We've made small components for toy brands for years, and now we want a toy of our own that uses our lines and toolroom: a mini quadcopter with guards round its propellers. It's for beginners flying in a living room, and for companies that give them away as gifts. Plan on 200,000 a year. It has to be a cheap product, so cost comes before flying performance, and assembly should be quick hand work with few fixings.

It should sit in a palm: at most 90 x 90 mm and 40 mm high, and no more than 25 g ready to fly. It carries no payload. The rating label will say 3.7 V, 9 W and 0.09 hours of flight, so a bit over five minutes. It should hold its height by itself when the sticks are let go, and a child across the room must see which end is the front. It talks to our existing 2.4 GHz handset.

Batteries get swapped all the time, without tools. They are single lithium cells, and their leads end in a two-way PH plug with 2.0 mm pitch, because that's what our USB charging lead fits. You choose the cell. People will shove it in with a thumb, say 20 N, and it must stay put in a 50 g knock. The top should take 10 N from a bad landing. It'll bump into walls and furniture all day, so the blades mustn't be what hits them. Propellers will still break, so a customer should be able to change one at home.

The designer's answer:

## What the label and the living room ask for

- **Energy:** 9 W x 0.09 h = 0.81 Wh. At 3.7 V that is 219 mAh, so I take a 220 mAh cell.
- **Lift:** I set a mass budget of 20 g. The pieces add up to about 22 g, so each of four rotors must hold 5.5 gf in hover.
- **Knocks:** a 5.4 g cell at 50 g pulls with 0.0054 x 50 x 9.81 = 2.6 N. I design for 3 N.
- **Hands:** 20 N pushes the cell home. I allow 12 N for plugging and unplugging the battery.

## Four guards with a gap between them

| Layout, within 90 mm | For | Against |
|---|---|---|
| Two coaxial rotors in one guard | big, slow blades | steering needs a tilting hub and actuators |
| Four 45 mm guards that touch | most disc area with four rotors | little room in the middle |
| **Four 34 mm guards, 46 mm apart** | 12 mm gaps for body and fixings | smaller discs, higher speed |

With touching guards, the axis of a post 18 mm from the centre would be under 0.5 mm from the nearest guard, so the post wouldn't fit. The corners of a 30 x 17 mm cell would also lie about 5 mm inside the blade circles. In the chosen layout the nearest cell corner is 16.1 mm from a rotor axis and the blades end at 15.3 mm, so the cell stays out of the air stream.

The rotors stand at (±23, ±23). Diagonal pairs turn the same way, so their torques cancel and speed alone steers the craft.

## Motors without gears

Brushless motors would last longer, but each needs a three-phase driver. A brushed coreless motor needs one switch and a diode. I choose the 6 x 15 mm size with the propeller directly on its 0.8 mm shaft.

At full throttle I estimate 28,000 rpm, 0.6 A and 8.5 to 9 gf a rotor. The torque is 0.6 A x 0.75 mN m/A = 0.45 mN m, against 0.7 rated. Four rotors give 34 to 36 gf for 22 g, 1.5 to 1.6 times the weight. Whether it still climbs and steers with grilles on has to be worked out. The motor's own bronze bushes carry the shaft.

The propeller has four blades, with a pitch of about 40° near the hub and 23° at the tip. The blades are 0.7 mm thick at the root and 0.6 mm outboard. Thinner ones would lift better, but this is as thin as I can rely on filling. Three ribs, which leave 0.75 mm between them, grip the shaft. A shoulder stops the shaft's end and keeps the hub 0.8 mm off the can.

## One frame that guards, holds and lands

The guards, struts, motor holders, landing feet and battery cradle are one moulding. Separate guards and legs would add eight pieces to fit by hand.

- **Guards:** each is a 0.7 mm wall, thicker toward the middle, 6 mm high, with a flared lip. The blade tips run 0.64 mm inside it.
- **Struts:** two are 1.1 mm wide. The third, toward the middle, is 2.6 mm wide and carries the motor leads in a channel. Two barbs 0.8 mm apart keep the 1.0 mm pair in it.
- **Holders:** the 6.0 mm can is gripped at 5.75 mm by four short lands, two at the top and two at the seat. Between them the bore is clear, so the can goes in by hand.
- **Waist:** two rails, 0.85 mm thick and 5.7 mm deep at the middle, join the front guards to the rear ones.

## A battery latch with no extra piece

A screwed lid needs a tool. Friction alone is unreliable, because pouches vary in thickness; I allow for 7.0 to 7.5 mm. So the cell slides in from the tail over two straps, and two square barbs, 1.5 mm high, close behind it.

The barbs sit on a rocker, and the rear strap is its hinge. A rib under the strap's front edge keeps it from bending, so it twists about the rib. The key's end is 8.2 mm ahead of it and the barbs 9.4 mm behind. The key moves 1.6 mm before it meets the cell, so the barbs drop 1.6 x 9.4 / 8.2 = 1.8 mm, less what the key bends. They need 1.5 mm to clear.

That is a twist of 0.19 rad over 7.3 mm of strap on each side. The shear strain is 0.85 x 0.19 / 7.3 = 2.2 %. PP suits this better than ABS, but the sharp corner at the rib raises the strain. It needs a fillet, and its life in swaps a test.

A foam pad under the board presses the cell onto the straps. There is 0.8 mm above the cell for swelling.

## Materials and processes at 200,000 a year

| Piece | Material | Process | What it asks of the shape |
|---|---|---|---|
| Frame | PP | injection moulding | draft along z; windows where steel meets steel, so no slides |
| Canopy | clear ABS (MABS) | injection moulding, polished tool | no undercuts, parts at the rim |
| Propellers, two hands | PA6 | injection moulding | a 0.22 mm land at the trailing edge |
| Propeller lever (planned) | PA6 | injection moulding | a tip thinner than the 0.8 mm between hub and can |
| Flight board | FR4, 0.8 mm | etched, machine placed | placed parts on one face |
| Barometer foam, cell pad | open-cell foam | die cutting | plain outlines |

Each propeller tool runs in white and in black. White goes in front and black behind, which shows the heading.

Motors, cell, connectors, pressure sensor and four 1.4 x 6 mm tapping screws are bought.

## Board, leads and current

The board carries the radio, a six-axis sensor, a barometer for holding height, blue lamps at the nose and a lamp at the tail. Each motor has its own 2.5 A plug, above the 2 A of a blocked motor. The leads come up through notches in the board's edge.

The battery plug is good for 4 A, and four blocked motors would draw 8 A. The controller therefore holds the sum to 4 A, and stops all four motors when one has drawn over 1.5 A for 0.2 s. That protection is firmware, and if it hangs, a blocked motor can burn someone. So the board needs a separate watchdog circuit, not in the model yet, which the controller pulses only after reading the motors' currents. When the pulses stop for 0.2 s, the watchdog must open a switch in the motors' common supply. In that time a blocked motor's 0.2 g winding warms by 3.7 V x 2 A x 0.2 s / 0.077 J/K = 19 K.

The battery socket hangs from the board's tail. A screw 4.2 mm ahead of its centre takes the plug's push, and the post under it takes the pull.

## Putting it together, and mending it

1. Feed each motor's plug and leads through its holder, press in the can, and press the leads into their strut.
2. Lay the finished board on two pegs and fit the nose and tail screws. Plug in the motors.
3. Fit the canopy with two screws, which also hold the board.
4. Press on the propellers, with an anvil under each motor through the holder's outer window.
5. Slide in the cell and plug it in.

A propeller is levered off between hub and can. I estimate 12 N to pull it off and 14 N to pull the can out of its holder. That is too close for a straight pull, so the instructions say to lever, or to hold the can through the windows.

A moulded PA6 lever for this, not modelled so far, is to come in the box. Its other end is a foot, which goes in through the holder's outer window and bears the motor's cap while the new propeller is pressed on. The cap is 3.4 mm up and the holder's floor 1.2 mm up at the window, which leaves 2.2 mm, and there is 1.5 mm between the leads. So the foot is 2.1 mm high and 1.3 mm wide. Where it spans the holder's 3.7 mm, a push of 12 N bends it with 12 x 3.7 / 4 / (1.3 x 2.1² / 6) = 12 MPa. Moist PA6 yields at about 40 MPa, so it bears this.

## Does it meet the brief?

| Target | Verdict |
|---|---|
| 90 x 90 x 40 mm | met: 80 x 80 x 34 mm |
| 25 g | to be tested: about 22 g (motors 6.9, cell 5.4, frame 3.7, canopy 3, rest 3), 2 g over my budget and without grilles |
| 3.7 V, 9 W, 0.09 h | to be tested: 9 W is full throttle (4 x 0.6 A x 3.7 V = 8.9 W), which empties the cell in 0.814 / 9 = 0.09 h. Hovering at 25 g takes about 8.9 x 25 / 34 = 6.5 W, so with a fifth kept back it lasts 0.8 x 0.814 / 6.5 = 0.10 h, less what grilles and steering cost |
| Holds its height; works with the handset | to be tested with firmware, for which I need your handset's radio protocol |
| Front visible | to be tested: white propellers in front, but they blur in flight, when the lamps must show it |
| PH plug, 2.0 mm | met in size: two ways, 2.0 mm apart. I have to ask for your charging lead's polarity and current |
| Battery swap without tools | to be tested: latch force estimated at 3 to 5 N, and the lowered barbs clear the cell by only 0.3 mm. The key's bending must be taken off that, and its travel lengthened if too little is left |
| 20 N thumb; 50 g knock | to be tested on the stop and barbs |
| 10 N on top | to be tested: 5 N on each canopy boss, then through board and frame |
| Blades don't hit walls | missed: guards surround the tips, but about 2 N on the thin rim may close the 0.64 mm gap, and a 50 g knock gives 0.025 x 50 x 9.81 = 12.3 N at the weight limit |
| Propeller change at home | to be tested: the motor needs a support under it while the new propeller is pressed on, and the lever, once drawn, needs the foot worked out above |
| Quick hand assembly, few fixings | four screws in all, but the grilles add four pieces; the time is to be tested |
| 200,000 a year, cheap | not costed; processes suit the volume. Parts, tools and hand time must be priced, and your toolroom asked whether it can do 0.7 mm walls |

The guard rim is the main weak spot. A thicker one would add mass at the farthest point, and thrust is already modest. The rotors are also open from above, within reach of a child's fingers. Each guard needs a snap-on grille, domed over the hub, that keeps them out and braces the rim, and closer struts below, at some cost in thrust. Whether the blades then stay clear at 12.3 N is to be worked out, then tested. The struts are drawn for only 8 N, so they must be deepened too.

## Fingers and hot motors before release

The grilles and the closer struts are not in the model that follows, and they hold up its release. Bars 0.8 mm wide with 5 mm gaps would cover 0.8 / 5.8 = 14 % of each rotor's opening, above and again below. Still to be worked out are the gaps that stop a child's finger, the thrust that is left, and clips that hold on a 0.7 mm wall yet let the grille off for a new propeller. The toy standards depend on your markets and the youngest user's age, which I have to ask.

They may add 25 - 22 = 3 g. The rotors' 34 gf is then 34 / 25 = 1.36 times the weight, before the grilles' loss, so lift must be worked out again.

The watchdog has to be added to the board and tested before release too, with a motor blocked and the controller halted. The propeller lever isn't in the model either, and has still to be drawn.

design.py (build123d, millimetres) builds the pieces and their assembly, and ends with product, the parts list, where each made piece names the folder of its shop programs. Its other words: bodies: what moves as one, the first standing still; joins: how the copies of a body hold; joints: a tree, each at 0 in the pose drawn; cables: drawn only; order: each copy with the way it comes from, and how far; show: about six seconds of the product at work; yearly: how many are made in a year; spec: the ratings, loads, sizes and flows of such a product; drives: what moves each axis; balances: it walks, flies, swims or balances. Part 1 of 2:

FILE: design.py
"""Mini quadcopter with four ducted rotors: nose toward -x, left side toward -y, feet on z = 0."""

import functools
import math

from build123d import *


ON_FLOOR = (Align.CENTER, Align.CENTER, Align.MIN)
HANGING = (Align.CENTER, Align.CENTER, Align.MAX)
QUADRANT = [1, math.sqrt(0.5), 1]  # weights of a conic that is a quarter circle

# Rotor pattern. Rotors count from the front left: front left, rear left, rear right, front right.
ARM = 23
ROTOR_NAMES = ("front left", "rear left", "rear right", "front right")
CORNERS = ((-1, -1), (1, -1), (1, 1), (-1, 1))
PODS = [Location((sx * ARM, sy * ARM, 0), math.degrees(math.atan2(sy, sx))) for sx, sy in CORNERS]  # +x points outward

# Frame: ducts, struts and motor holders
WALL = 0.7  # the thinnest that fills in PP
DRAFT, LEAST_DRAFT = 1, 0.6
DECK_Z = 16  # underside of ducts, struts and ribs
DUCT_R, DUCT_TOP = 17, 22
DUCT_FOOT_R, DUCT_WAIST_R, DUCT_WAIST_Z = 16.55, 16.65, 20.3
LIP_R = 0.3
LIP_Z = DUCT_TOP - LIP_R
STRUT_TOP, STRUT_T, STRUT_ANGLE, STRUT_BLEND = 18, 1.1, 60, 0.9
HAUNCH_H, HAUNCH_R = 1, 13  # to bear a knock of 8 N in PP
CHANNEL_W, CHANNEL_TOP = 1.2, 17.3  # the leads' way in the inner strut
SLOT_AT, SLOT_L = 13.2, 2  # window in the inner strut, over the keepers of the leads
KEEPER_GAP, KEEPER_T, KEEPER_LEAD_IN = 0.8, 0.5, 0.3  # the twisted pair, 1.0 across, is pressed up between two barbs
HOLDER_R, HOLDER_FOOT_R, HOLDER_HEEL = 3.8, 3.6, 2.6
HOLDER_GRIP, GRIP_H = 5.75, 2  # springy lands without draft grip the 6 mm can, two in the collar and two at the seat
HOLDER_BORE, HOLDER_LEAD_IN = 6.02, 0.3  # clear of the can between the lands
COLLAR_Z, LEG_W = 13, 3.7
SEAT_R, BOWL_R = 2.45, 1.7

# Frame: the tub between the ducts
TUB_HALF, TUB_REAR, WEB_TOP = 19.6, 22.2, 19
BACKING_R = 17.1  # the ducts are thickened toward the tub
RIB_T, RAIL_T = 0.8, 0.85
RAIL_END_Z, RAIL_SLOPE_X = 20.8, (5, 9)  # the rails are deepest at the waist, and fall to pass under the canopy's rim
POST_AT, POST_D, PILOT_D = 18, 2.8, 1.1  # three corners of the 25.5 mm whoop pattern
REAR_POST_AT = 14.8  # the fourth screw, next to the battery socket, takes the plug's push and pull
POSTS = ((0, -POST_AT), (0, POST_AT), (-POST_AT, 0), (REAR_POST_AT, 0))
PEGS, PEG_D, PEG_HOLE, PEG_POST_D = ((0, -14.8), (0, 14.8)), 0.9, 1.1, 1.5  # locate the board, and bear it beside the motor sockets

# Cell and its cradle
CELL_L, CELL_W, CELL_T, CELL_EDGE = 30, 17, 7.5, 1.5  # a 751728 pouch at its largest, and 2 more for its protection circuit
CELL_X, CELL_PLAY, CELL_SWELL = -1, 0.3, 0.8  # play behind and at each side, and room above for a swollen pouch
CELL_NOSE, CELL_TAIL, CELL_Z = CELL_X - CELL_L / 2, CELL_X + CELL_L / 2, DECK_Z - CELL_SWELL - CELL_T
CELL_LEAD_IN, CELL_LEADS_Y, CELL_LEAD_Z, CELL_LOOP_R = 0.8, (5, 6.6), 4.6, 4.6  # plus, minus: both at one corner
STRAP_X, STRAP_W, STRAP_BEND, STRAP_LEAD_IN = -6.2, 3.7, 0.5, 0.4
RAIL_Y = CELL_W / 2 + CELL_PLAY + WALL / 2
LUG_X, LUG_L = 9.8, 3.5  # keep the cell's tail down
GUIDE_X, GUIDE_RAMP = -8.5, (4.5, 2.4)  # two ramps lead the cell's nose under the deck
STOP_W, STOP_H = 10.6, 4.5
PAD_L, PAD_W, PAD_H, PAD_RAMP, PAD_CORNER = 14, 8, 9, (4, 2.5), 0.5  # foam, at its free height: a cell squeezes it by 1.6, one of 7.0 by 1.1

# The cell's latch is a rocker on the rear strap, which twists. A thumb presses its key up until that lies on the cell;
# the fork behind then lowers both barbs, and a finger pushes the cell out by its nose.
PIVOT_X, PIVOT_W, PIVOT_T, PIVOT_RIB = 6.5, 4.4, 0.85, 2.2  # a rib under its front edge keeps it from bending
STRAPS = ((STRAP_X, STRAP_W, WALL), (PIVOT_X, PIVOT_W, PIVOT_T))
ROCKER_T, STEM_W = 1.6, 3.6
LATCH_KEY_X, LATCH_KEY_W, LATCH_TRAVEL = -3.3, 6, 1.6
FORK_X, FORK_ELBOW_X, FORK_SPREAD = 12.6, 13, 5.1  # leaves room for a fingertip between the barbs
BARB_H, BARB_L, BARB_W, BARB_TOP = 1.5, 2, 1.7, 0.4  # square to the cell, and higher than a cell of 7.0 can lift
BARB_X = CELL_TAIL + CELL_PLAY

# Canopy. Each rib runs from the right rim over the crown to the left rim; its control points on one side are
# rim (x, y), knee (x, y, z), flank (x, y, z), shoulder (x, y, z), and the crown's height.
CANOPY_WALL = 1
CANOPY_FOOT, CANOPY_SKIRT = 16, 21  # the ribs start below the rim, which is cut level with the webs
CANOPY_RIBS = (
    ((-26.5, 5.7), (-26.5, 5.2, 24.6), (-26.5, 4.8, 27.0), (-26.5, 3.2, 28.2), 28.6),
    ((-23.0, 5.6), (-23.0, 5.2, 25.2), (-23.0, 4.9, 28.2), (-23.0, 3.6, 29.5), 29.9),
    ((-18.5, 6.2), (-18.4, 5.7, 25.2), (-18.5, 5.2, 29.0), (-18.7, 4.0, 31.2), 31.6),
    ((-14.2, 8.0), (-13.8, 7.2, 25.0), (-13.9, 5.7, 29.2), (-14.6, 4.3, 32.5), 32.9),
    ((-10.6, 10.7), (-9.8, 9.9, 25.0), (-9.7, 6.8, 29.0), (-10.8, 4.5, 33.4), 33.7),
    ((-7.9, 14.3), (-7.2, 13.9, 25.6), (-6.6, 8.1, 28.8), (-7.6, 4.7, 33.8), 34.0),
    ((-6.1, 18.5), (-5.7, 18.3, 25.9), (-4.3, 9.0, 28.7), (-4.8, 4.8, 33.9), 34.1),
    ((-4.7, 22.6), (-4.4, 22.2, 25.2), (-2.2, 9.5, 28.6), (-2.3, 4.9, 33.9), 34.1),
    ((0.0, 23.6), (0.0, 23.1, 25.7), (0.0, 9.7, 28.6), (0.0, 4.9, 33.8), 34.0),
    ((4.7, 22.6), (4.4, 22.1, 25.4), (2.2, 9.5, 28.5), (2.3, 4.9, 33.7), 33.9),
    ((6.1, 18.5), (5.8, 18.1, 26.6), (4.4, 9.0, 28.5), (4.8, 4.9, 33.4), 33.6),
    ((7.9, 14.3), (7.4, 13.6, 26.6), (6.8, 8.1, 28.4), (7.6, 4.8, 32.9), 33.2),
    ((10.6, 10.7), (9.7, 9.5, 25.5), (9.9, 6.8, 28.2), (10.8, 4.6, 32.1), 32.4),
    ((14.2, 8.0), (13.6, 7.0, 24.5), (14.0, 5.7, 27.9), (14.6, 4.5, 31.1), 31.4),
    ((18.5, 6.2), (18.3, 5.6, 23.8), (18.5, 5.2, 27.3), (18.7, 4.4, 29.8), 30.1),
    ((23.0, 5.6), (23.0, 5.3, 23.3), (23.0, 5.0, 26.3), (23.0, 4.2, 28.2), 28.5),
    ((26.5, 5.8), (26.5, 5.4, 22.9), (26.5, 5.1, 25.4), (26.5, 4.0, 26.9), 27.2),
)
# The end ribs fold down like a hood: (reach along x, height of the crown, share of the width kept there)
CANOPY_NOSE = ((-3.1, 27.4, 0.88), (-5.3, 25.4, 0.62), (-6.5, 21, 0.5), (-7.1, CANOPY_FOOT, 0.48))
CANOPY_TAIL = ((2.3, 26.5, 0.95), (3.8, 25.2, 0.76), (4.05, 21, 0.74), (4.4, CANOPY_FOOT, 0.73))
WELL_D, BOSS_D, SCREW_HOLE = 3, 4.9, 1.6
RAIL_NOTCH_X, RAIL_NOTCH_W, RAIL_NOTCH_ANGLE, RAIL_NOTCH_PLAY = 11.3, 4, 50, 0.2  # the rim straddles the rails behind each duct

# Propeller, from the underside of its hub. Blade stations: radius, leading edge (y, z), trailing edge (y, z), thickness,
# and the length over which the section tapers to its trailing edge.
PROP_Z, PROP_R = 19.2, 15.3
HUB_R, HUB_H = 3.15, 7.8
HUB_WALL, HUB_BOSS_D, HUB_CORE_H = 0.7, 2.2, 5.6
PROP_GRIP, PROP_BORE, PROP_LEAD_IN = 0.75, 0.82, 0.25  # three ribs grip the 0.8 mm shaft; held within 0.03 each way by pin gauges
PROP_RAMP = 1.8  # the ribs rise over this length
PROP_VENT = 0.5  # leaves a shoulder for the shaft's end, which keeps the hub off the can
BLADE = (  # as thin as the mould fills
    (1.9, (2.05, 4.3), (-1.9, 0.4), 0.7, 0.8),
    (4.0, (2.95, 4.5), (-1.9, 0.4), 0.7, 0.8),
    (6.0, (3.4, 4.4), (-1.9, 0.4), 0.7, 0.8),
    (8.5, (3.25, 3.85), (-1.95, 0.5), 0.65, 1.2),
    (12.0, (2.35, 3.0), (-2.0, 0.8), 0.6, 1.7),
    (15.6, (1.1, 2.3), (-2.0, 1.0), 0.6, 1.6),
)
BLADE_CAMBER, BLADE_NOSE = 0.06, 0.5  # share of the chord, and length of the rounded nose
TRAILING_EDGE = 0.22  # a land in place of a feather edge

# Coreless motor 0615, from its rear face
MOTOR_Z, MOTOR_D, MOTOR_L = 3.4, 6, 15
SHAFT_D, SHAFT_OUT = 0.8, 5
CAN_T, CAN_NECK_D, CAN_NECK_L = 0.3, 2.8, 0.9
SLEEVE_D, SLEEVE_BORE, SLEEVE_Z = 2.1, 1.6, 4.4
BUSH_L, BUSH_PLAY = 1.4, 0.04
MAGNET_D, MAGNET_L = 4.1, 8.6
WINDING_D, WINDING_BORE, WINDING_Z, WINDING_L = 5.1, 4.4, 2.8, 11
DISC_Z, DISC_T, COMMUTATOR_D, COMMUTATOR_Z = 3.3, 0.7, 1.4, 1.3
CAP_T, CAP_SEAT_Z, CRIMP_W = 1, 0.6, 0.7
BRUSH_T, BRUSH_H, BRUSH_L, BRUSH_Z, BRUSH_POST = 0.1, 0.5, 2.2, 1.7, 0.8
LEAD_D, LEAD_APART = 0.5, 2.4
LEAD_BEND = 3.3  # radius of every bend in a lead, in diameters

# Flight board and what plugs into it
BOARD_Z, BOARD_T = 22.6, 0.8
BOARD_TOP = BOARD_Z + BOARD_T
BOARD_SCALLOP, BOARD_NOSE, BOARD_TAIL, BOARD_HALF, BOARD_CORNER = 19.6, 24.5, 21.4, 20.4, 1
NOTCH_AT, NOTCH_CORNER = (6.2, 9.6), 0.6  # where each motor's leads come up round the board's edge
BAROMETER_AT, BAROMETER_BODY, BAROMETER_PORT = (10.2, 0), (2.5, 2, 0.95), 0.3
FOAM_W, FOAM_T, FOAM_CORNER = 4, 2, 0.5  # adhesive under its rear half only, so that the port breathes through it
AERIAL_AT, AERIAL_D, AERIAL_HOLE = (-14.4, -2.2), 0.5, 0.6
MOTOR_SOCKETS = [(sx * 3.1, sy * 11) for sx, sy in CORNERS]
PICO_PITCH, PICO_BODY, PICO_MOUTH, PICO_LEAD_Z = 1.2, (4.5, 4.2, 1.4), (3.7, 3.2, 1.1), 0.8  # Molex Pico-EZmate, 2 ways
PICO_HEIGHT, PICO_BLADE = 1.55, (1.2, 0.15, 0.7)  # mated height, and the socket's contacts
PH_PITCH, PH_BODY, PH_MOUTH, PH_GRIP = 2, (5.9, 4.5, 6), (4.9, 3.5, 4.8), 2  # PH 2.0, 2 ways
PH_PIN, PH_PIN_OFF, PH_HOLE = 0.5, 0.55, 0.75
PH_BOOT, SUPPLY_D = (5, 3.2, 4), 1.2  # the boot relieves the cell's leads, AWG 24, and is what the fingers pull
PIN_TAIL, KEY_W, PLUG_GRIP, PLUG_LEAD_IN = 1.6, 0.8, 0.02, 0.3
POCKET_PLAY, POCKET_LEAD_IN, TIE_X = 0.3, 0.5, 17.3  # the battery socket hangs free in a pocket, which carries the rear post
POCKET_W, POCKET_D = PH_BODY[0] + 2 * POCKET_PLAY, PH_BODY[1] + 2 * POCKET_PLAY
PH_X = TUB_REAR - WALL - POCKET_D / 2
SUPPLY_PINS = [(PH_X + PH_PIN_OFF, side * PH_PITCH / 2) for side in (-1, 1)]  # plus, minus
SCREW_D, SCREW_L, HEAD_D, HEAD_H = 1.4, 6, 2.7, 1.15
SCREW_SEAT = BOARD_TOP + CANOPY_WALL


def motor_pocket():
    """The room in a holder: lead-in, bore with its lands, seat, and the bowl in which the leads turn."""
    grip, slope, land_top = HOLDER_GRIP / 2, math.tan(math.radians(DRAFT)), MOTOR_Z + GRIP_H
    mouth = HOLDER_BORE / 2 + (STRUT_TOP - land_top) * math.tan(math.radians(LEAST_DRAFT))
    with BuildPart() as pads:
        with BuildSketch(Plane.XZ):
            Polygon((grip - (COLLAR_Z - MOTOR_Z) * slope, MOTOR_Z), (HOLDER_R, MOTOR_Z), (HOLDER_R, DECK_Z + 1), (mouth, DECK_Z + 1),
                    (grip, COLLAR_Z + GRIP_H), (grip, COLLAR_Z), align=None)
        revolve(axis=Axis.Z)
        with BuildSketch():
            Rectangle(LEG_W + 0.15, 3 * HOLDER_R)
        extrude(amount=STRUT_TOP, taper=-LEAST_DRAFT, mode=Mode.SUBTRACT)
    with BuildPart() as pocket:
        with BuildSketch(Plane.XZ):
            with BuildLine():
                side = Polyline((SEAT_R - BOWL_R, WALL), (0, WALL), (0, STRUT_TOP), (mouth + HOLDER_LEAD_IN, STRUT_TOP),
                                (mouth, STRUT_TOP - 2 * HOLDER_LEAD_IN), (HOLDER_BORE / 2, land_top + 2 * HOLDER_LEAD_IN), (grip, land_top),
                                (grip, MOTOR_Z), (SEAT_R + 0.04, MOTOR_Z), (SEAT_R, WALL + BOWL_R))
                Bezier(side @ 1, (SEAT_R - 0.05, WALL), side @ 0, weights=QUADRANT)
            make_face()
        revolve(axis=Axis.Z)
        add(pads.part, mode=Mode.SUBTRACT)
    return pocket.part


def lead_channel():
    """The leads' way: up through the collar, under the inner strut and out through the duct."""
    foot = CHANNEL_W / 2 + (CHANNEL_TOP - COLLAR_Z) * math.tan(math.radians(DRAFT))
    with BuildPart() as channel:
        with BuildSketch(Plane.YZ.offset(-SEAT_R)):
            Polygon((-foot, COLLAR_Z), (foot, COLLAR_Z), (CHANNEL_W / 2, CHANNEL_TOP), (-CHANNEL_W / 2, CHANNEL_TOP), align=None)
        extrude(amount=SEAT_R - BACKING_R - 0.5)
    return channel.part


def keepers():
    """Two barbs in the channel, with a lead-in from below."""
    tip, wall = KEEPER_GAP / 2, CHANNEL_W / 2 + 0.1
    with BuildPart() as barbs:
        with BuildSketch(Plane.YZ.offset(-SLOT_AT)):
            Polygon((tip, DECK_Z + KEEPER_T), (tip, DECK_Z + KEEPER_LEAD_IN), (wall, DECK_Z), (wall, DECK_Z + KEEPER_T), align=None)
            mirror(about=Plane.YZ)
        extrude(amount=SLOT_L / 2, both=True)
    return barbs.part


def keeper_window():
    """The window in the inner strut through which the keepers' tops are moulded."""
    with BuildPart() as window:
        with Locations((-SLOT_AT, 0, DECK_Z + KEEPER_T)):
            Box(SLOT_L, CHANNEL_W + 0.1, STRUT_TOP - DECK_Z, align=ON_FLOOR)
    return window.part


def duct_core():
    """The inside of a duct, out to the middle of its wall."""
    with BuildPart() as core:
        with Locations((0, 0, DECK_Z)):
            Cone(DUCT_FOOT_R - WALL / 2, DUCT_R - LIP_R, LIP_Z - DECK_Z, align=ON_FLOOR)
    return core.part


def rotor_pod():
    """One duct with its three struts and the motor holder, whose stirrup is the landing foot."""
    with BuildPart() as openings:
        with BuildSketch(Plane.XY.offset(DECK_Z)) as sectors:
            Circle(DUCT_FOOT_R - WALL + 0.15)
            Circle(HOLDER_R - 0.15, mode=Mode.SUBTRACT)
            for angle, width in ((STRUT_ANGLE, STRUT_T), (-STRUT_ANGLE, STRUT_T), (180, CHANNEL_W + 2 * WALL)):
                with Locations(Rot(0, 0, angle)):
                    Rectangle(DUCT_R, width, align=(Align.MIN, Align.CENTER), mode=Mode.SUBTRACT)
            fillet([v for e in sectors.edges().filter_by(GeomType.LINE) for v in e.vertices()], STRUT_BLEND)
        extrude(amount=STRUT_TOP - DECK_Z, taper=-DRAFT)
    with BuildPart() as pod:
        # The struts are what three blended openings leave of a disc
        with BuildSketch(Plane.XY.offset(DECK_Z)):
            Circle(DUCT_FOOT_R - WALL / 3)
        extrude(amount=STRUT_TOP - DECK_Z)
        add(openings.part, mode=Mode.SUBTRACT)
        for angle in (STRUT_ANGLE, -STRUT_ANGLE):
            with BuildSketch(Plane.XZ.rotated((0, 0, angle)).offset(-STRUT_T / 2)):
                Polygon((HOLDER_R - WALL / 2, DECK_Z - HAUNCH_H), (HAUNCH_R, DECK_Z), (HOLDER_R - WALL / 2, DECK_Z), align=None)
            extrude(amount=STRUT_T)
        # Duct with its flared lip
        with BuildSketch(Plane.XZ):
            with BuildLine():
                wall = Polyline((DUCT_WAIST_R - WALL, DUCT_WAIST_Z), (DUCT_FOOT_R - WALL, DECK_Z), (DUCT_FOOT_R, DECK_Z), (DUCT_WAIST_R, DUCT_WAIST_Z))
                flare = TangentArc(wall @ 1, (DUCT_R, LIP_Z), tangent=wall % 1)
                lip = ThreePointArc(flare @ 1, (DUCT_R - LIP_R, DUCT_TOP), (DUCT_R - 1.8 * LIP_R, LIP_Z + 0.6 * LIP_R))
                TangentArc(wall @ 0, lip @ 1, tangent=-(wall % 0))
            make_face()
        revolve(axis=Axis.Z)
        # Motor holder
        with BuildSketch(Plane.XZ):
            with BuildLine():
                side = Polyline((HOLDER_FOOT_R - HOLDER_HEEL, 0), (0, 0), (0, STRUT_TOP), (HOLDER_R - 0.04, STRUT_TOP), (HOLDER_R, DECK_Z), (HOLDER_FOOT_R, HOLDER_HEEL))
                Bezier(side @ 1, (HOLDER_FOOT_R, 0), side @ 0, weights=QUADRANT)
            make_face()
        revolve(axis=Axis.Z)
        add(motor_pocket(), mode=Mode.SUBTRACT)
        # Two windows leave a collar and a stirrup
        lean = COLLAR_Z * math.tan(math.radians(LEAST_DRAFT))
        with BuildSketch(Plane.XZ):
            Polygon((LEG_W / 2, 0), (HOLDER_R + 1, 0), (HOLDER_R + 1, COLLAR_Z), (LEG_W / 2 + lean, COLLAR_Z), align=None)
            mirror(about=Plane.YZ)
        extrude(amount=HOLDER_R + 1, both=True, mode=Mode.SUBTRACT)
    return pod.part


def tub_block(inset=0.0):
    """The block between the outer faces of the four webs; with an inset, the room inside them."""
    with BuildPart() as block:
        with BuildSketch(Plane.XY.offset(DECK_Z)):
            with Locations(((TUB_REAR - TUB_HALF) / 2, 0)):
                Rectangle(TUB_HALF + TUB_REAR - 2 * inset, 2 * (TUB_HALF - inset))
        extrude(amount=LIP_Z - DECK_Z, taper=-LEAST_DRAFT)
    return block.part


def rails():
    """Two deep rails from the front ducts to the rear ones. They carry the waist, and are tied to the side posts."""
    with BuildPart() as part:
        with BuildSketch(Plane.XY.offset(DECK_Z)):
            with GridLocations(0, 2 * RAIL_Y + RAIL_T - WALL, 1, 2):
                Rectangle(2 * POST_AT, RAIL_T)
            with GridLocations(0, PEGS[1][1] + RAIL_Y, 1, 2):
                Rectangle(RAIL_T, PEGS[1][1] - RAIL_Y)
        extrude(amount=LIP_Z - DECK_Z, taper=LEAST_DRAFT)
        with BuildSketch(Plane.XZ):
            Polygon((RAIL_SLOPE_X[0], LIP_Z), (RAIL_SLOPE_X[1], RAIL_END_Z), (TUB_HALF, RAIL_END_Z), (TUB_HALF, LIP_Z), align=None)
            mirror(about=Plane.YZ)
        extrude(amount=TUB_HALF, both=True, mode=Mode.SUBTRACT)
    return part.part


def strap_block(width, floor, share=0.0):
    """The outside of a cradle strap; with a share of its walls taken off, the room inside it."""
    with BuildPart() as block:
        with BuildSketch(Plane.XY.offset(DECK_Z)):
            Rectangle(width, 2 * (RAIL_Y + WALL / 2 - share * WALL))
        extrude(amount=CELL_Z - (1 - share) * floor - DECK_Z, taper=DRAFT)
        fillet(block.faces().sort_by(Axis.Z)[0].edges().filter_by(Axis.X), STRAP_BEND + (1 - share) * WALL)
    return block.part


def strap(width, floor):
    """A loop under the cell, with a lead-in along the rear edge of its floor."""
    rear = width / 2 - (DECK_Z - CELL_Z) * math.tan(math.radians(DRAFT))
    with BuildPart() as loop:
        add(strap_block(width, floor))
        add(strap_block(width + 1, floor, 1), mode=Mode.SUBTRACT)
        with BuildSketch(Plane.XZ):
            with Locations((rear, CELL_Z)):
                Rectangle(STRAP_LEAD_IN * math.sqrt(2), STRAP_LEAD_IN * math.sqrt(2), rotation=45)
        extrude(amount=CELL_W / 2 - CELL_EDGE / 2, both=True, mode=Mode.SUBTRACT)
    return loop.part


def rocker_plan():
    """Key, stem and fork of the cell's latch, seen from above."""
    stem, key, outer, end = STEM_W / 2, LATCH_KEY_W / 2, FORK_SPREAD + BARB_W, BARB_X + BARB_L
    front, rear = PIVOT_X - PIVOT_W / 2, PIVOT_X + PIVOT_W / 2
    with BuildSketch() as plan:
        Polygon((LATCH_KEY_X, 0), (FORK_X, 0), (BARB_X + BARB_L / 2, FORK_SPREAD), (end, FORK_SPREAD), (end, outer), (FORK_ELBOW_X, outer), (rear + 0.8, stem),
                (front - 1, stem), (front - 2.5, key), (LATCH_KEY_X, key), align=None)
        mirror(about=Plane.XZ)
        fillet([v for v in plan.vertices() if v.X < BARB_X], 1)
    return plan.sketch


def rocker_side(above=None):
    """The latch seen from the side; with a height above, all that lies between its underside and that height."""
    front, under, end = PIVOT_X - PIVOT_W / 2, CELL_Z - ROCKER_T, BARB_X + BARB_L
    underside = ((LATCH_KEY_X, under - LATCH_TRAVEL), (front, under), (end, under))
    top = ((end, CELL_Z - 0.2), (BARB_X + BARB_TOP, CELL_Z + BARB_H), (BARB_X, CELL_Z + BARB_H), (BARB_X, CELL_Z), (front, CELL_Z), (LATCH_KEY_X, CELL_Z - LATCH_TRAVEL))
    with BuildSketch() as side:
        Polygon(*underside, *(((end, above), (LATCH_KEY_X, above)) if above else top), align=None)
    return side.sketch


def rocker():
    """The latch, with the rib that it rocks about."""
    with BuildPart() as latch:
        with BuildSketch(Plane.XZ):
            add(rocker_side())
        extrude(amount=RAIL_Y, both=True)
        with BuildSketch():
            add(rocker_plan())
        extrude(amount=DECK_Z, mode=Mode.INTERSECT)
        with BuildSketch(Plane.XY.offset(CELL_Z - PIVOT_T / 2)):
            with Locations((PIVOT_X - PIVOT_W / 2 + 0.2, 0)):
                Rectangle(RIB_T, 2 * RAIL_Y, align=(Align.MIN, Align.CENTER))
        rib = extrude(amount=-PIVOT_T / 2 - PIVOT_RIB, taper=LEAST_DRAFT)
        chamfer(rib.faces().sort_by(Axis.Z)[0].edges().filter_by(Axis.X), PIVOT_RIB - 0.6)
    return latch.part


def stop_plan():
    reach = TUB_HALF - WALL / 2 + CELL_NOSE
    with BuildSketch() as plan:
        with Locations((CELL_NOSE, 0)):
            Rectangle(reach, STOP_W, align=(Align.MAX, Align.CENTER))
        with Locations((CELL_NOSE - RIB_T, 0)):
            Rectangle(reach, STOP_W - 2 * RIB_T, align=(Align.MAX, Align.CENTER), mode=Mode.SUBTRACT)
    return plan.sketch


def cell_stop():
    """The plate that the cell is pushed home against, braced to the front web by two gussets."""
    with BuildPart() as stop:
        with BuildSketch(Plane.XY.offset(DECK_Z)):
            add(stop_plan())
        extrude(amount=-STOP_H, taper=LEAST_DRAFT)
        split(bisect_by=Plane((-TUB_HALF, 0, DECK_Z), z_dir=(STOP_H, 0, TUB_HALF + CELL_NOSE - RIB_T)))
    return stop.part


def guide_ramp():
    """What is cut from under the guides, so that they open toward the tail."""
    run, rise = GUIDE_RAMP
    with BuildPart() as ramp:
        with BuildSketch(Plane.XZ):
            Polygon((GUIDE_X - run, DECK_Z), (GUIDE_X, DECK_Z), (GUIDE_X, DECK_Z + rise), align=None)
        extrude(amount=STOP_W / 2 + 0.5, both=True)
    return ramp.part


def make_frame():
    with BuildPart() as backing:
        with Locations(*[pod * Pos(0, 0, DECK_Z) for pod in PODS]):
            Cone(BACKING_R + 0.08, BACKING_R, LIP_Z - DECK_Z, align=ON_FLOOR)
    with BuildPart() as tub_room:
        add(tub_block(WALL))
        with Locations((0, 0, WEB_TOP)):
            Box(2 * ARM, 2 * ARM, LIP_Z - WEB_TOP, align=ON_FLOOR)
        add(backing.part, mode=Mode.SUBTRACT)
    with BuildPart() as frame:
        # Tub: four webs from duct to duct, and two rails
        add(tub_block())
        add(tub_room.part, mode=Mode.SUBTRACT)
        add(rails())
        # Lugs over the cell's tail, the bar of the cell's stop, and the battery socket's pocket with its ties
        with BuildSketch(Plane.XY.offset(DECK_Z)):
            with Locations((LUG_X, 0)), GridLocations(0, 2 * RAIL_Y - LUG_L, 1, 2):
                Rectangle(RIB_T, LUG_L)
            with Locations((CELL_NOSE - RIB_T / 2, 0), (TIE_X, 0)):
                Rectangle(RIB_T, 2 * POST_AT)
            add(stop_plan())
            with Locations((PH_X + POCKET_D / 2 + WALL / 2, 0)):
                Rectangle(POCKET_D + RIB_T + WALL / 2, POCKET_W + 2 * RIB_T, align=(Align.MAX, Align.CENTER))
            with Locations((PH_X + POCKET_D / 2 + WALL, 0)):
                Rectangle(POCKET_D + WALL, POCKET_W, align=(Align.MAX, Align.CENTER), mode=Mode.SUBTRACT)
        extrude(amount=WEB_TOP - DECK_Z, taper=LEAST_DRAFT)
        with BuildSketch(Plane.XY.offset(WEB_TOP - POCKET_LEAD_IN)):
            with Locations((PH_X, 0)):
                Rectangle(POCKET_D, POCKET_W)
        extrude(amount=POCKET_LEAD_IN, taper=-20, mode=Mode.SUBTRACT)
        # Guides over the cell's nose
        with BuildSketch(Plane.XY.offset(DECK_Z)):
            with Locations((GUIDE_X, 0)), GridLocations(0, STOP_W - RIB_T, 1, 2):
                Rectangle(GUIDE_X - CELL_NOSE + RIB_T / 2, RIB_T, align=(Align.MAX, Align.CENTER))
        extrude(amount=WEB_TOP - DECK_Z, taper=LEAST_DRAFT)
        add(guide_ramp(), mode=Mode.SUBTRACT)
        with Locations(*PODS):
            add(duct_core(), mode=Mode.SUBTRACT)
            add(rotor_pod())
            add(lead_channel(), mode=Mode.SUBTRACT)
            add(keepers())
            add(keeper_window(), mode=Mode.SUBTRACT)
        # Posts under the board; the two at the sides are tied to a peg's post each
        with BuildSketch(Plane.XY.offset(DECK_Z)):
            with Locations(*[(0, (peg[1] + post[1]) / 2) for peg, post in zip(PEGS, POSTS)]):
                Rectangle(RIB_T + 0.1, POST_AT - PEGS[1][1])
            with Locations(*PEGS):
                Circle(PEG_POST_D / 2 + 0.1)
        extrude(amount=BOARD_Z - DECK_Z, taper=DRAFT)
        with Locations(*[(x, y, BOARD_Z) for x, y in PEGS]):
            Cylinder(PEG_D / 2, BOARD_T + 0.3, align=ON_FLOOR)
        chamfer(frame.edges().group_by(Axis.Z)[-1], 0.3)
        with Locations(*[(x, y, DECK_Z) for x, y in POSTS]):
            Cone(POST_D / 2 + 0.1, POST_D / 2, BOARD_Z - DECK_Z, align=ON_FLOOR)
            Cone(PILOT_D / 2 - 0.07, PILOT_D / 2, BOARD_Z - DECK_Z, align=ON_FLOOR, mode=Mode.SUBTRACT)
        with Locations(*[(x, y, BOARD_Z) for x, y in POSTS]):
            Cone(PILOT_D / 2 - 0.1, PILOT_D / 2 + 0.2, 0.5, align=HANGING, mode=Mode.SUBTRACT)
        # Cradle: a stop in front, two straps, and the latch on the rear one
        add(cell_stop())
        for x, width, floor in STRAPS:
            with Locations((x, 0)):
                add(strap(width, floor))
        add(rocker())
    return frame.part


def canopy_rib(rim, knee, flank, shoulder, crown):
    """The control points of one rib, from rim to rim."""
    foot = Vector(*rim, CANOPY_FOOT)
    skirt = foot + (Vector(knee) - foot) * 0.4
    half = [foot, Vector(skirt.X, skirt.Y, CANOPY_SKIRT), Vector(knee), Vector(flank), Vector(shoulder)]
    return [*half, Vector(shoulder[0], 0, crown), *(Vector(p.X, -p.Y, p.Z) for p in reversed(half))]


def hood(rib, steps):
    """The ribs that close the nose or the tail."""
    shares = [(p.Z - CANOPY_FOOT) / (rib[len(rib) // 2].Z - CANOPY_FOOT) for p in rib]
    return [[Vector(p.X + reach * (0.2 + 0.8 * h), p.Y * (1 - (1 - width) * h**3), CANOPY_FOOT + (top - CANOPY_FOOT) * h) for p, h in zip(rib, shares)]
            for reach, top, width in steps]


def faired(points):
    """Twice as many points, on the way to the cubic spline that these control."""
    out = [points[0]]
    for a, b, c in zip(points, points[1:], points[2:]):
        out += [(a + b) / 2, (a + b * 6 + c) / 8]
    return [*out, (points[-2] + points[-1]) / 2, points[-1]]


@functools.cache
def canopy_body(wall=0.0):
    """The canopy as one smooth solid down to the ribs' feet; with a wall, the room inside it."""
    ribs = [canopy_rib(*row) for row in CANOPY_RIBS]
    net = [*reversed(hood(ribs[0], CANOPY_NOSE)), *ribs, *hood(ribs[-1], CANOPY_TAIL)]
    for _ in range(4):
        net = list(zip(*(faired(row) for row in net)))
    last_row, last_column = len(net) - 1, len(net[0]) - 1

    def inset(i, j):
        k = min(max(j, 1), last_column - 1)
        along = net[min(i + 1, last_row)][k] - net[max(i - 1, 0)][k]
        point = net[i][j] + along.cross(net[i][k + 1] - net[i][k - 1]).normalized() * wall
        return Vector(point.X, point.Y, CANOPY_FOOT) if i in (0, last_row) or j != k else point

    skin = Face.make_surface_from_array_of_points([[inset(i, j) for j in range(last_column + 1)] for i in range(last_row + 1)], tol=0.02, min_deg=3)
    return Solid(Shell([skin, Face(skin.outer_wire())]))


def canopy_bosses():
    """The two bosses under the cheeks, which stand on the board and end inside the wall."""
    with BuildPart() as bosses:
        with Locations(*[(x, y, BOARD_TOP) for x, y in POSTS[:2]]):
            Cone(BOSS_D / 2, BOSS_D / 2 + 0.1, 5, align=ON_FLOOR)
    return bosses.part


def canopy_wells():
    """The wells in which the screw heads sit, with their holes."""
    with BuildPart() as wells:
        with Locations(*[(x, y, SCREW_SEAT) for x, y in POSTS[:2]]):
            Cone(WELL_D / 2 - 0.05, WELL_D / 2 + 0.05, 5, align=ON_FLOOR)
            Cylinder(SCREW_HOLE / 2, CANOPY_WALL, align=HANGING)
    return wells.part


def canopy_notches():
    """Four notches in the rim, square to the wall, which clear the frame's rails."""
    with BuildPart() as notches:
        with BuildSketch(Plane.XY.offset(WEB_TOP)):
            with Locations(*[Location((sx * RAIL_NOTCH_X, sy * RAIL_Y), sx * sy * RAIL_NOTCH_ANGLE) for sx, sy in CORNERS]):
                Rectangle(RAIL_NOTCH_W, RAIL_NOTCH_W)
        extrude(amount=RAIL_END_Z + RAIL_NOTCH_PLAY - WEB_TOP, taper=3)
    return notches.part


def canopy_room():
    with BuildPart() as room:
        add(canopy_body(CANOPY_WALL))
        add(canopy_bosses(), mode=Mode.SUBTRACT)
    return room.part


def make_canopy():
    with BuildPart() as canopy:
        add(canopy_body())
        split(bisect_by=Plane.XY.offset(WEB_TOP))
        add(canopy_room(), mode=Mode.SUBTRACT)
        add(canopy_wells(), mode=Mode.SUBTRACT)
        add(canopy_notches(), mode=Mode.SUBTRACT)
    return canopy.part


def camber_point(lead, trail, u):
    """A point on the middle line of a blade section, from u = -1 at the trailing edge to 1 at the leading edge."""
    lead, trail = Vector(lead), Vector(trail)
    return (lead + trail) / 2 + (lead - trail) * (u / 2) + Vector(0, BLADE_CAMBER * (lead - trail).length * (1 - u * u))


def airfoil(lead, trail, thick, taper):
    """Points round a blade section, from the trailing edge over the back and the nose to the trailing edge again."""
    chord = math.dist(lead, trail)
    nose = [(BLADE_NOSE * (1 - math.cos(a)), thick * math.sin(a)) for a in map(math.radians, (30, 60, 90))]
    middle = [(BLADE_NOSE + (chord - taper - BLADE_NOSE) * share, thick) for share in (0.1, 0.3, 0.6, 0.85, 1)]
    tail = [(chord - taper * (1 - k / 3), thick - (thick - TRAILING_EDGE) * (k / 3) ** 2) for k in (1, 2, 3)]
    side = [(camber_point(lead, trail, 1 - 2 * aft / chord), Vector(0, across / 2 * chord / (lead[0] - trail[0]))) for aft, across in nose + middle + tail]
    return [*(point + half for point, half in reversed(side)), Vector(lead), *(point - half for point, half in side)]


def hub_core():
    """The ring that is cored out of the hub from below."""
    boss, wall = HUB_BOSS_D / 2, HUB_R - HUB_WALL
    with BuildPart() as core:
        with BuildSketch(Plane.XZ) as ring:
            Polygon((boss, 0), (wall, 0), (wall - 0.12, HUB_CORE_H), (boss + 0.08, HUB_CORE_H), align=None)
            fillet(ring.vertices().group_by(Axis.Y)[-1], 0.45)
        revolve(axis=Axis.Z)
    return core.part


def make_propeller_b():
    """Turns anticlockwise, seen from above."""
    with BuildPart() as blade:
        for radius, *section in BLADE:
            with BuildSketch(Plane.YZ.offset(radius)):
                with BuildLine():
                    points = airfoil(*section)
                    skin = Edge.make_spline(points, parameters=list(range(len(points))))
                    add(skin)
                    Line(skin @ 1, skin @ 0)
                make_face()
        loft()
        Cylinder(PROP_R, HUB_H, align=ON_FLOOR, rotation=(0, 0, 180), mode=Mode.INTERSECT)
    with BuildPart() as propeller:
        with BuildSketch(Plane.XZ.rotated((0, 0, 45))):
            with BuildLine():
                side = Polyline((0, HUB_H), (0, 0), (HUB_R, 0), (HUB_R, HUB_H - HUB_R))
                RadiusArc(side @ 0, side @ 1, HUB_R)
            make_face()
        revolve(axis=Axis.Z)
        with PolarLocations(0, 4):
            add(blade.part)
        add(hub_core(), mode=Mode.SUBTRACT)
        with BuildSketch():
            Circle(PROP_BORE / 2)
            RegularPolygon(PROP_GRIP / 2, 3, major_radius=False, mode=Mode.INTERSECT)
        extrude(amount=MOTOR_Z + MOTOR_L + SHAFT_OUT - PROP_Z, mode=Mode.SUBTRACT)
        Cylinder(PROP_VENT / 2, HUB_H, align=ON_FLOOR, mode=Mode.SUBTRACT)
        Cone(PROP_BORE / 2 + 0.05, PROP_GRIP / 2 - 0.01, PROP_RAMP, align=ON_FLOOR, mode=Mode.SUBTRACT)
        Cone(PROP_BORE / 2 + PROP_LEAD_IN, PROP_VENT / 2, 3 * PROP_LEAD_IN, align=ON_FLOOR, mode=Mode.SUBTRACT)
    return propeller.part


def make_propeller_a():
    """Turns clockwise, seen from above."""
    with BuildPart() as propeller:
        add(mirror(make_propeller_b(), about=Plane.XZ, mode=Mode.PRIVATE))
    return propeller.part


def tube(outside, bore, z, length):
    with BuildPart() as part:
        with BuildSketch(Plane.XY.offset(z)):
            Circle(outside / 2)
            Circle(bore / 2, mode=Mode.SUBTRACT)
        extrude(amount=length)
    return part.part


def crimps():
    with BuildPart() as part:
        with PolarLocations(MOTOR_D / 2 - CAN_T - 0.1, 4, start_angle=45):
            Box(0.5, CRIMP_W, CAN_T, align=ON_FLOOR)
    return part.part


def make_motor_can():
    with BuildPart() as can:
        Cylinder(MOTOR_D / 2, MOTOR_L, align=ON_FLOOR)
        fillet(can.edges().sort_by(Axis.Z)[-1], CAN_T + 0.1)
        Cylinder(MOTOR_D / 2 - CAN_T, MOTOR_L - CAN_T, align=ON_FLOOR, mode=Mode.SUBTRACT)
        add(tube(CAN_NECK_D, SLEEVE_D, MOTOR_L - CAN_NECK_L, CAN_NECK_L))
        Cylinder(SLEEVE_D / 2, MOTOR_L, align=ON_FLOOR, mode=Mode.SUBTRACT)
        add(crimps())
    return can.part


def make_motor_sleeve():
    return tube(SLEEVE_D, SLEEVE_BORE, SLEEVE_Z, MOTOR_L - SLEEVE_Z)


def make_motor_bush():
    return tube(SLEEVE_BORE, SHAFT_D + BUSH_PLAY, 0, BUSH_L)


def make_motor_magnet():
    return tube(MAGNET_D, SLEEVE_D, SLEEVE_Z, MAGNET_L)


def make_motor_cap():
    with BuildPart() as cap:
        Cylinder(MOTOR_D / 2 - CAN_T, CAP_T, align=ON_FLOOR)
        with Locations((0, 0, CAP_SEAT_Z)):
            Cylinder(COMMUTATOR_D / 2, CAP_T, align=ON_FLOOR, mode=Mode.SUBTRACT)
        with Locations(Pos(0, 0, CAP_T)), PolarLocations(0, 2):
            with Locations((COMMUTATOR_D / 2 + BRUSH_T, BRUSH_L - BRUSH_POST)):
                Box(BRUSH_POST, BRUSH_POST / 2, BRUSH_Z + BRUSH_H - CAP_T, align=Align.MIN)
        with GridLocations(0, LEAD_APART, 1, 2):
            Cylinder(LEAD_D / 2 + 0.05, CAP_T, align=ON_FLOOR, mode=Mode.SUBTRACT)
        add(crimps(), mode=Mode.SUBTRACT)
    return cap.part


def make_motor_brush():
    with BuildPart() as brush:
        with Locations((COMMUTATOR_D / 2, -BRUSH_POST / 2, BRUSH_Z)):
            Box(BRUSH_T, BRUSH_L, BRUSH_H, align=Align.MIN)
    return brush.part


def make_motor_shaft():
    with BuildPart() as shaft:
        with Locations((0, 0, CAP_SEAT_Z)):
            Cylinder(SHAFT_D / 2, MOTOR_L + SHAFT_OUT - CAP_SEAT_Z, align=ON_FLOOR)
        chamfer(shaft.edges().filter_by(GeomType.CIRCLE), 0.1)
    return shaft.part


def make_motor_commutator():
    with BuildPart() as commutator:
        add(tube(COMMUTATOR_D, SHAFT_D, COMMUTATOR_Z, DISC_Z - COMMUTATOR_Z))
        add(tube(WINDING_BORE, SHAFT_D, DISC_Z, DISC_T))
    return commutator.part


def make_motor_winding():
    return tube(WINDING_D, WINDING_BORE, WINDING_Z, WINDING_L)


def board_outline():
    with BuildSketch() as outline:
        with Locations((-BOARD_NOSE, 0)):
            Rectangle(BOARD_NOSE + BOARD_TAIL, 2 * BOARD_HALF, align=(Align.MIN, Align.CENTER))
        with GridLocations(2 * ARM, 2 * ARM, 2, 2):
            Circle(BOARD_SCALLOP, mode=Mode.SUBTRACT)
        fillet(outline.vertices(), BOARD_CORNER)
        with GridLocations(2 * NOTCH_AT[0] + ARM, 2 * NOTCH_AT[1] + ARM, 2, 2):
            RectangleRounded(ARM, ARM, NOTCH_CORNER, mode=Mode.SUBTRACT)
    return outline.sketch


def make_flight_board():
    with BuildPart() as board:
        with BuildSketch():
            add(board_outline())
            with Locations(*POSTS):
                Circle(SCREW_HOLE / 2, mode=Mode.SUBTRACT)
            with Locations(*PEGS):
                Circle(PEG_HOLE / 2, mode=Mode.SUBTRACT)
            with Locations(*SUPPLY_PINS):
                Circle(PH_HOLE / 2, mode=Mode.SUBTRACT)
            with Locations(AERIAL_AT):
                Circle(AERIAL_HOLE / 2, mode=Mode.SUBTRACT)
        extrude(amount=BOARD_T)
    return board.part


def make_barometer():
    with BuildPart() as barometer:
        Box(*BAROMETER_BODY, align=ON_FLOOR)
        with Locations((-BAROMETER_BODY[0] / 4, 0, BAROMETER_BODY[2])):
            Cylinder(BAROMETER_PORT / 2, BAROMETER_PORT, align=HANGING, mode=Mode.SUBTRACT)
    return barometer.part


def make_barometer_foam():
    with BuildPart() as foam:
        with BuildSketch():
            RectangleRounded(FOAM_W, FOAM_W, FOAM_CORNER)
        extrude(amount=FOAM_T)
    return foam.part


def pad_outline():
    """The corners of the cell's pad, from the side that is stuck to the board."""
    (run, rise), half = PAD_RAMP, PAD_L / 2
    return [(-half, 0), (half, 0), (half, PAD_H - rise), (half - run, PAD_H), (run - half, PAD_H), (-half, PAD_H - rise)]


def make_cell_pad():
    """Presses the cell onto the straps and behind the barbs. A ramp at each end, so that it fits either way."""
    with BuildPart() as pad:
        with BuildSketch() as side:
            Polygon(*pad_outline(), align=None)
            fillet(side.vertices(), PAD_CORNER)
        extrude(amount=PAD_W)
    return pad.part


def pico_blades():
    with BuildPart() as blades:
        with Locations((-PICO_MOUTH[0] / 4, 0, PICO_BODY[2] - PICO_MOUTH[2])), GridLocations(0, PICO_PITCH, 1, 2):
            Box(*PICO_BLADE, align=ON_FLOOR)
    return blades.part


def make_motor_socket():
    """A tray that is open upward. The leads leave toward +x, through two slots; the rib between these keys the plug."""
    length, _, height = PICO_BODY
    with BuildPart() as part:
        Box(*PICO_BODY, align=ON_FLOOR)
        with Locations((0, 0, height)):
            Box(*PICO_MOUTH, align=HANGING, mode=Mode.SUBTRACT)
        with Locations((length / 2, 0, height)), GridLocations(0, PICO_PITCH, 1, 2):
            Box(length / 2, LEAD_D + 0.2, PICO_MOUTH[2], align=HANGING, mode=Mode.SUBTRACT)
        with Locations((length / 2, 0, 0)):
            Box(KEY_W, PICO_PITCH - LEAD_D - 0.2, height, align=(Align.MAX, Align.CENTER, Align.MIN))
        add(pico_blades())
    return part.part


def make_motor_plug():
    """Where it sits in its socket. A fingertip presses its flat back down; the leads leave from its end."""
    floor = PICO_BODY[2] - PICO_MOUTH[2]
    with BuildPart() as part:
        with Locations((0, 0, floor)):
            Box(PICO_MOUTH[0] + PLUG_GRIP, PICO_MOUTH[1] + PLUG_GRIP, PICO_HEIGHT - floor, align=ON_FLOOR)
        chamfer(part.faces().sort_by(Axis.Z)[0].edges(), PLUG_LEAD_IN / 2)
        with Locations((PICO_BODY[0] / 2, 0, 0)):
            Box(KEY_W + 0.05, PICO_PITCH - LEAD_D - 0.15, PICO_HEIGHT, align=(Align.MAX, Align.CENTER, Align.MIN), mode=Mode.SUBTRACT)
        with Locations(Plane.YZ * Pos(0, PICO_LEAD_Z)), GridLocations(PICO_PITCH, 0, 2, 1):
            Cylinder(LEAD_D / 2 + 0.03, PICO_BODY[0], align=ON_FLOOR, mode=Mode.SUBTRACT)
        add(pico_blades(), mode=Mode.SUBTRACT)
    return part.part


def make_battery_socket():
    """A two-way header that hangs mouth down from z = 0, with a key slot in one wall."""
    with BuildPart() as part:
        Box(*PH_BODY, align=HANGING)
        with Locations((0, 0, -PH_BODY[2])):
            Box(*PH_MOUTH, align=ON_FLOOR, mode=Mode.SUBTRACT)
        chamfer(part.faces().sort_by(Axis.Z)[0].inner_wires()[0].edges(), PLUG_LEAD_IN)
        with Locations((0, 0, -PH_BODY[2])):
            Box(KEY_W + 0.1, PH_BODY[1] / 2, PH_MOUTH[2], align=(Align.CENTER, Align.MIN, Align.MIN), mode=Mode.SUBTRACT)
        with Locations((0, -PH_PIN_OFF, PIN_TAIL)), GridLocations(PH_PITCH, 0, 2, 1):
            Cylinder(PH_PIN / 2, PIN_TAIL + PH_BODY[2] - 1, align=HANGING)
    return part.part


def make_battery_plug():
    """Where it sits in its socket: nose, key, finger grip and boot."""
    with BuildPart() as part:
        with Locations((0, 0, -PH_BODY[2])):
            Box(PH_MOUTH[0] + PLUG_GRIP, PH_MOUTH[1] + PLUG_GRIP, PH_MOUTH[2] - 0.1, align=ON_FLOOR)
            chamfer(part.faces().sort_by(Axis.Z)[-1].edges(), PLUG_LEAD_IN)
            Box(KEY_W, PH_BODY[1] / 2 - 0.15, PH_MOUTH[2] - 0.5, align=(Align.CENTER, Align.MIN, Align.MIN))
            Box(PH_BODY[0] - 0.1, PH_MOUTH[1] + PLUG_GRIP, PH_GRIP, align=HANGING)
        with BuildSketch(Plane.XY.offset(-PH_BODY[2] - PH_GRIP)):
            RectangleRounded(*PH_BOOT[:2], 0.5)
        extrude(amount=-PH_BOOT[2])
        with Locations((0, -PH_PIN_OFF, 0)), GridLocations(PH_PITCH, 0, 2, 1):
            Cylinder(PH_PIN / 2, PH_BODY[2], align=HANGING, mode=Mode.SUBTRACT)
        with Locations((0, -PH_PIN_OFF, -PH_BODY[2] - 0.3)), GridLocations(PH_PITCH, 0, 2, 1):
            Cylinder(SUPPLY_D / 2 + 0.05, PH_GRIP + PH_BOOT[2], align=HANGING, mode=Mode.SUBTRACT)
    return part.part


def make_cell():
    with BuildPart() as cell:
        Box(CELL_L, CELL_W, CELL_T, align=ON_FLOOR)
        fillet(cell.edges().filter_by(Axis.X), CELL_EDGE)
        chamfer(cell.faces().sort_by(Axis.X)[0].edges(), CELL_LEAD_IN)
        with Locations(*[Plane.YZ.offset(CELL_L / 2) * Pos(y, CELL_LEAD_Z) for y in CELL_LEADS_Y]):
            Cylinder(SUPPLY_D / 2 + 0.05, 1, align=HANGING, mode=Mode.SUBTRACT)
    return cell.part


def make_screw():
    with BuildPart() as screw:
        Cylinder(HEAD_D / 2, HEAD_H, align=ON_FLOOR)
        fillet(screw.edges().sort_by(Axis.Z)[-1], 0.5)
        Cylinder(SCREW_D / 2, SCREW_L - 1.1, align=HANGING)
        with Locations((0, 0, -SCREW_L)):
            Cone(0.15, SCREW_D / 2, 1.1, align=ON_FLOOR)
        with Locations((0, 0, HEAD_H)), PolarLocations(0, 2, angular_range=180):
            Box(1.5, 0.35, 0.6, align=HANGING, mode=Mode.SUBTRACT)
    return screw.part


UP, DOWN = (0, 0, 1), (0, 0, -1)


def on_frame(way):
    """A cable's points and headings, all on the frame."""
    return [["frame", [round(c, 2) for c in point], [round(c, 2) for c in heading]] for point, heading in way]

def motor_lead(k, side):
    """One lead of motor k: round the bowl, up the can, along the strut's channel, and in a slack S up round the board's edge into its plug."""
    sx, sy = CORNERS[k]
    pod, across = PODS[k], side * sx * sy
    beside, turn, run_z = across * (LEAD_D / 2 + 0.02), LEAD_BEND * LEAD_D, CHANNEL_TOP - LEAD_D / 2 - 0.1
    in_pod = (
        ((0, across * LEAD_APART / 2, MOTOR_Z), DOWN),
        ((-turn, across * LEAD_APART / 2.4, MOTOR_Z - turn), (-1, -across * 0.15, 0)),
        ((-2 * turn, across * LEAD_APART / 3, MOTOR_Z), (0, -across * 0.1, 1)),
        ((-2 * turn, beside, COLLAR_Z - 4), UP),
        ((-2 * turn, beside, run_z - turn), UP),
        ((-3 * turn, beside, run_z), (-1, 0, 0)),
        ((-SLOT_AT - SLOT_L / 2, beside, run_z), (-1, 0, 0)),
        ((-BACKING_R, beside, run_z), (-1, 0, 0)),
    )
    way = [((pod * Pos(p)).position, Vector(d).rotate(Axis.Z, pod.orientation.Z)) for p, d in in_pod]
    # In the tub, with x and y as for the rear right motor
    x, y, z = abs(MOTOR_SOCKETS[k][0]) + PICO_BODY[0] / 2, abs(MOTOR_SOCKETS[k][1]) + side * PICO_PITCH / 2, BOARD_TOP + PICO_LEAD_Z
    loop, beside_rail = (z - run_z) / 4, abs(way[-1][0].Y) - turn * (1 - math.sqrt(0.5))
    in_tub = (
        ((abs(way[-1][0].X) - turn * math.sqrt(0.5), beside_rail, run_z), (-1, 0, 0)),
        ((x, y, run_z), (-1, 0, 0)),
        ((x - loop, y, run_z + loop), UP),
        ((x, y, run_z + 2 * loop), (1, 0, 0)),
        ((x + loop, y, z - loop), UP),
        ((x, y, z), (-1, 0, 0)),
        ((x - 1, y, z), (-1, 0, 0)),
    )
    return on_frame(way + [((sx * p[0], sy * p[1], p[2]), (sx * d[0], sy * d[1], d[2])) for p, d in in_tub])


def cell_lead(k):
    """35 mm long: from the cell's tail past the battery plug, and in a slack loop of three quarters of a turn up into it."""
    (x, y), start_y, top = SUPPLY_PINS[k], CELL_LEADS_Y[k], CELL_Z + CELL_LEAD_Z
    r, shift = CELL_LOOP_R, y - start_y
    lean = shift / (math.pi * r)
    return on_frame([
        ((CELL_TAIL, start_y, top), (1, 0, 0)),
        ((x + r, start_y, top), (1, 0, 0)),
        ((x + 2 * r, start_y + shift / 4, top - r), (0, lean, -1)),
        ((x + r, y - shift / 4, top - 2 * r), (-1, lean, 0)),
        ((x, y, top - r), UP),
        ((x, y, BOARD_Z - PH_BODY[2] - PH_GRIP - PH_BOOT[2]), UP),
    ])


# A quarter wave at 2.4 GHz, lying under the spine
AERIAL = on_frame([((*AERIAL_AT, BOARD_TOP), UP), ((-8, 0, 30.5), (1, 0, 0.2)), ((0, 0, 31.5), (1, 0, 0)), ((11, 0, 30), (1, 0, -0.2))])

# The motors are two part numbers, brushed for one direction each and told apart by their leads: plus, minus
MOTORS = {"A": "coreless brushed DC motor 0615 CW, red and blue leads, 3.7 V 1 A, 45000 rpm",
          "B": "coreless brushed DC motor 0615 CCW, white and black leads, 3.7 V 1 A, 45000 rpm"}
LEAD_COLOURS = {"A": ("red plastic", "blue plastic"), "B": ("white plastic", "black plastic")}
MOTOR_PARTS = {  # material, finish, grams
    "can": ("steel", "chrome", 0.66),
    "sleeve": ("brass", "brass", 0.12),
    "bush": ("sintered bronze", "bronze", 0.01),
    "magnet": ("NdFeB", "nickel", 0.6),
    "cap": ("PA6", "white plastic", 0.03),
    "brush": ("phosphor bronze", "bronze", 0.001),
    "shaft": ("stainless steel 420", "steel", 0.07),
    "commutator": ("PBT-GF30", "white plastic", 0.02),
    "winding": ("copper", "copper", 0.2),
}
CELL_VOLTS, BLOCKED_AMPS = 3.7, 2
PROPELLERS = ("White propeller A-1", "Black propeller B-1", "Black propeller A-1", "White propeller B-1")
HANDS, SPIN = "ABAB", (-1, 1, -1, 1)  # A turns clockwise from above, B anticlockwise
FOUR = range(1, 5)


def motor_copies(n, *parts):
    """The copies of these parts in motor n, which has two bushes and two brushes."""
    hand, k = HANDS[n - 1], (n + 1) // 2
    return [f"Motor {part} {hand}-{number}" for part in parts for number in ((2 * k - 1, 2 * k) if part in ("bush", "brush") else (k,))]


def throttle(turns, seconds):
    return {"move": {name: spin * 360 * n for name, spin, n in zip(ROTOR_NAMES, SPIN, turns)}, "seconds": seconds, "steady": True}


product = {
    "name": "Mini quadcopter with ducted rotors",
    "yearly": 200000,
    "pieces": {
        "Frame": {"folder": "frame", "material": "PP", "finish": "black plastic"},
        "Canopy": {"folder": "canopy", "material": "ABS", "finish": "clear #0044e8 plastic"},  # the clear grade, MABS
        # Such propellers are often ABS, which doesn't fill blades this thin
        "White propeller A": {"folder": "propeller_a", "material": "PA6", "finish": "white plastic"},
        "Black propeller A": {"folder": "propeller_a", "material": "PA6", "finish": "black plastic"},
        "White propeller B": {"folder": "propeller_b", "material": "PA6", "finish": "white plastic"},
        "Black propeller B": {"folder": "propeller_b", "material": "PA6", "finish": "black plastic"},
        "Flight board": {"folder": "flight_board", "material": "FR4", "finish": "black plastic"},
        "Barometer foam": {"folder": "barometer_foam", "material": "foam", "finish": "black foam"},
        "Cell pad": {"folder": "cell_pad", "material": "foam", "finish": "black foam"},
        "Barometer": {"bought": "BMP280 pressure sensor, LGA-8, 3 V", "finish": "nickel", "grams": 0.01},
        **{f"Motor {part} {hand}": {"bought": motor, "material": material, "finish": finish, "grams": grams}
           for hand, motor in MOTORS.items() for part, (material, finish, grams) in MOTOR_PARTS.items()},
        "Motor socket": {"bought": "Molex Pico-EZmate 78171-0002 socket, 1.2 mm, 2 ways, 2.5 A", "material": "PA6", "finish": "black plastic", "grams": 0.03},
        "Motor plug": {"bought": "Molex Pico-EZmate 78172-0002 plug, 1.2 mm, 2 ways, 2.5 A", "material": "PA6", "finish": "black plastic", "grams": 0.03},
        # The solid-pin kind that is sold for model aircraft; JST's own, with rolled pins, is rated 2 A and won't do
        "Battery socket": {"bought": "PH 2.0 socket, 2 ways, solid pins, 4 A", "material": "PA6", "finish": "white plastic", "grams": 0.12},
        "Battery plug": {"bought": "PH 2.0 plug with boot, 2 ways, 4 A", "material": "PA6", "finish": "white plastic", "grams": 0.15},
        "Cell": {"bought": "lithium polymer cell 3.7 V 220 mAh 45C, 751728, with protection circuit, 30 long", "finish": "dark grey plastic", "grams": 5.4},
        "Screw": {"bought": "TAPPING 1.4x6", "finish": "nickel"},
    },
    "bodies": {"frame": ["Frame-1"],
               **{f"{name} rotor": [*motor_copies(n, "shaft", "commutator", "winding"), propeller] for n, name, propeller in zip(FOUR, ROTOR_NAMES, PROPELLERS)}},
    "joins": [
        *([*motor_copies(n, "can"), "Frame-1", "press"] for n in FOUR),
        *([propeller, *motor_copies(n, "shaft"), "press"] for n, propeller in zip(FOUR, PROPELLERS)),
        *([f"Motor socket-{n}", "Flight board-1", "solder"] for n in FOUR),
        *([f"Motor plug-{n}", f"Motor socket-{n}", "press"] for n in FOUR),  # held by its contacts and a friction lock
        ["Barometer-1", "Flight board-1", "solder"],
        ["Barometer foam-1", "Barometer-1", "glue"],
        ["Cell pad-1", "Flight board-1", "glue"],
        ["Battery socket-1", "Flight board-1", "solder"],
        ["Battery plug-1", "Battery socket-1", "press"],  # held by its contacts and a friction lock
        ["Cell-1", "Frame-1", "snap"],
    ],
    "joints": [{"name": name, "type": "hinge", "on": "frame", "moves": f"{name} rotor", "at": [sx * ARM, sy * ARM, PROP_Z], "axis": UP}
               for name, (sx, sy) in zip(ROTOR_NAMES, CORNERS)],
    # Direct drive: 0.75 mN m an ampere, 1 A rated, 2 A blocked, 45000 rpm free. With its propeller a motor hovers at about 22000 rpm
    # and 0.4 A. At full throttle, from a cell at 3.7 V less the drop in cell, plug and leads, it gives 8.5 to 9 gf at 28000 rpm and 0.6 A.
    "drives": [{"joint": name, "by": motor_copies(n, "can", "shaft"), "rated": 0.0007, "peak": 0.0014, "speed": 45000 * 6, "brake": False}
               for n, name in zip(FOUR, ROTOR_NAMES)],
    "balances": True,
    # VBAT: the cell, 3.7 V, good for 9.9 A, through its protection circuit, leads and PH plug to socket J5 on the board. About 2 A in
    # flight and 3 A at full throttle; the board's copper bears the 8 A of four blocked motors.
    # +3V0: regulator U5 from VBAT, 50 mA, for controller U1, radio U2, six-axis sensor U3, barometer U4 and the tail lamp.
    # The blue nose lamps run from VBAT, through switch Q5.
    # Motors 1 to 4, 2 A at most: VBAT and low-side switches Q1 to Q4 (5 A), with diodes D1 to D4, through sockets J1 to J4 (2.5 A) and a
    # U1 reads each motor's current at its own shunt, R17 to R20, in every PWM period. It holds the sum to the battery plug's 4 A,
    # and stops all four motors when one has drawn over 1.5 A for 0.2 s, which warms its winding by 20 K.
    # Aerial: a quarter-wave wire on J6. There are no brakes, encoders or stop button: U1 also stops the motors after a crash,
    # on loss of signal or low voltage, and the battery plug cuts all power.
    "cables": [
        *({"d": LEAD_D, "finish": colour, "through": motor_lead(k, side * sx * sy)}
          for k, (sx, sy) in enumerate(CORNERS) for side, colour in zip((-1, 1), LEAD_COLOURS[HANDS[k]])),
        *({"d": SUPPLY_D, "finish": colour, "through": cell_lead(k)} for k, colour in enumerate(("red rubber", "black rubber"))),
        {"d": AERIAL_D, "finish": "black plastic", "through": AERIAL},
    ],
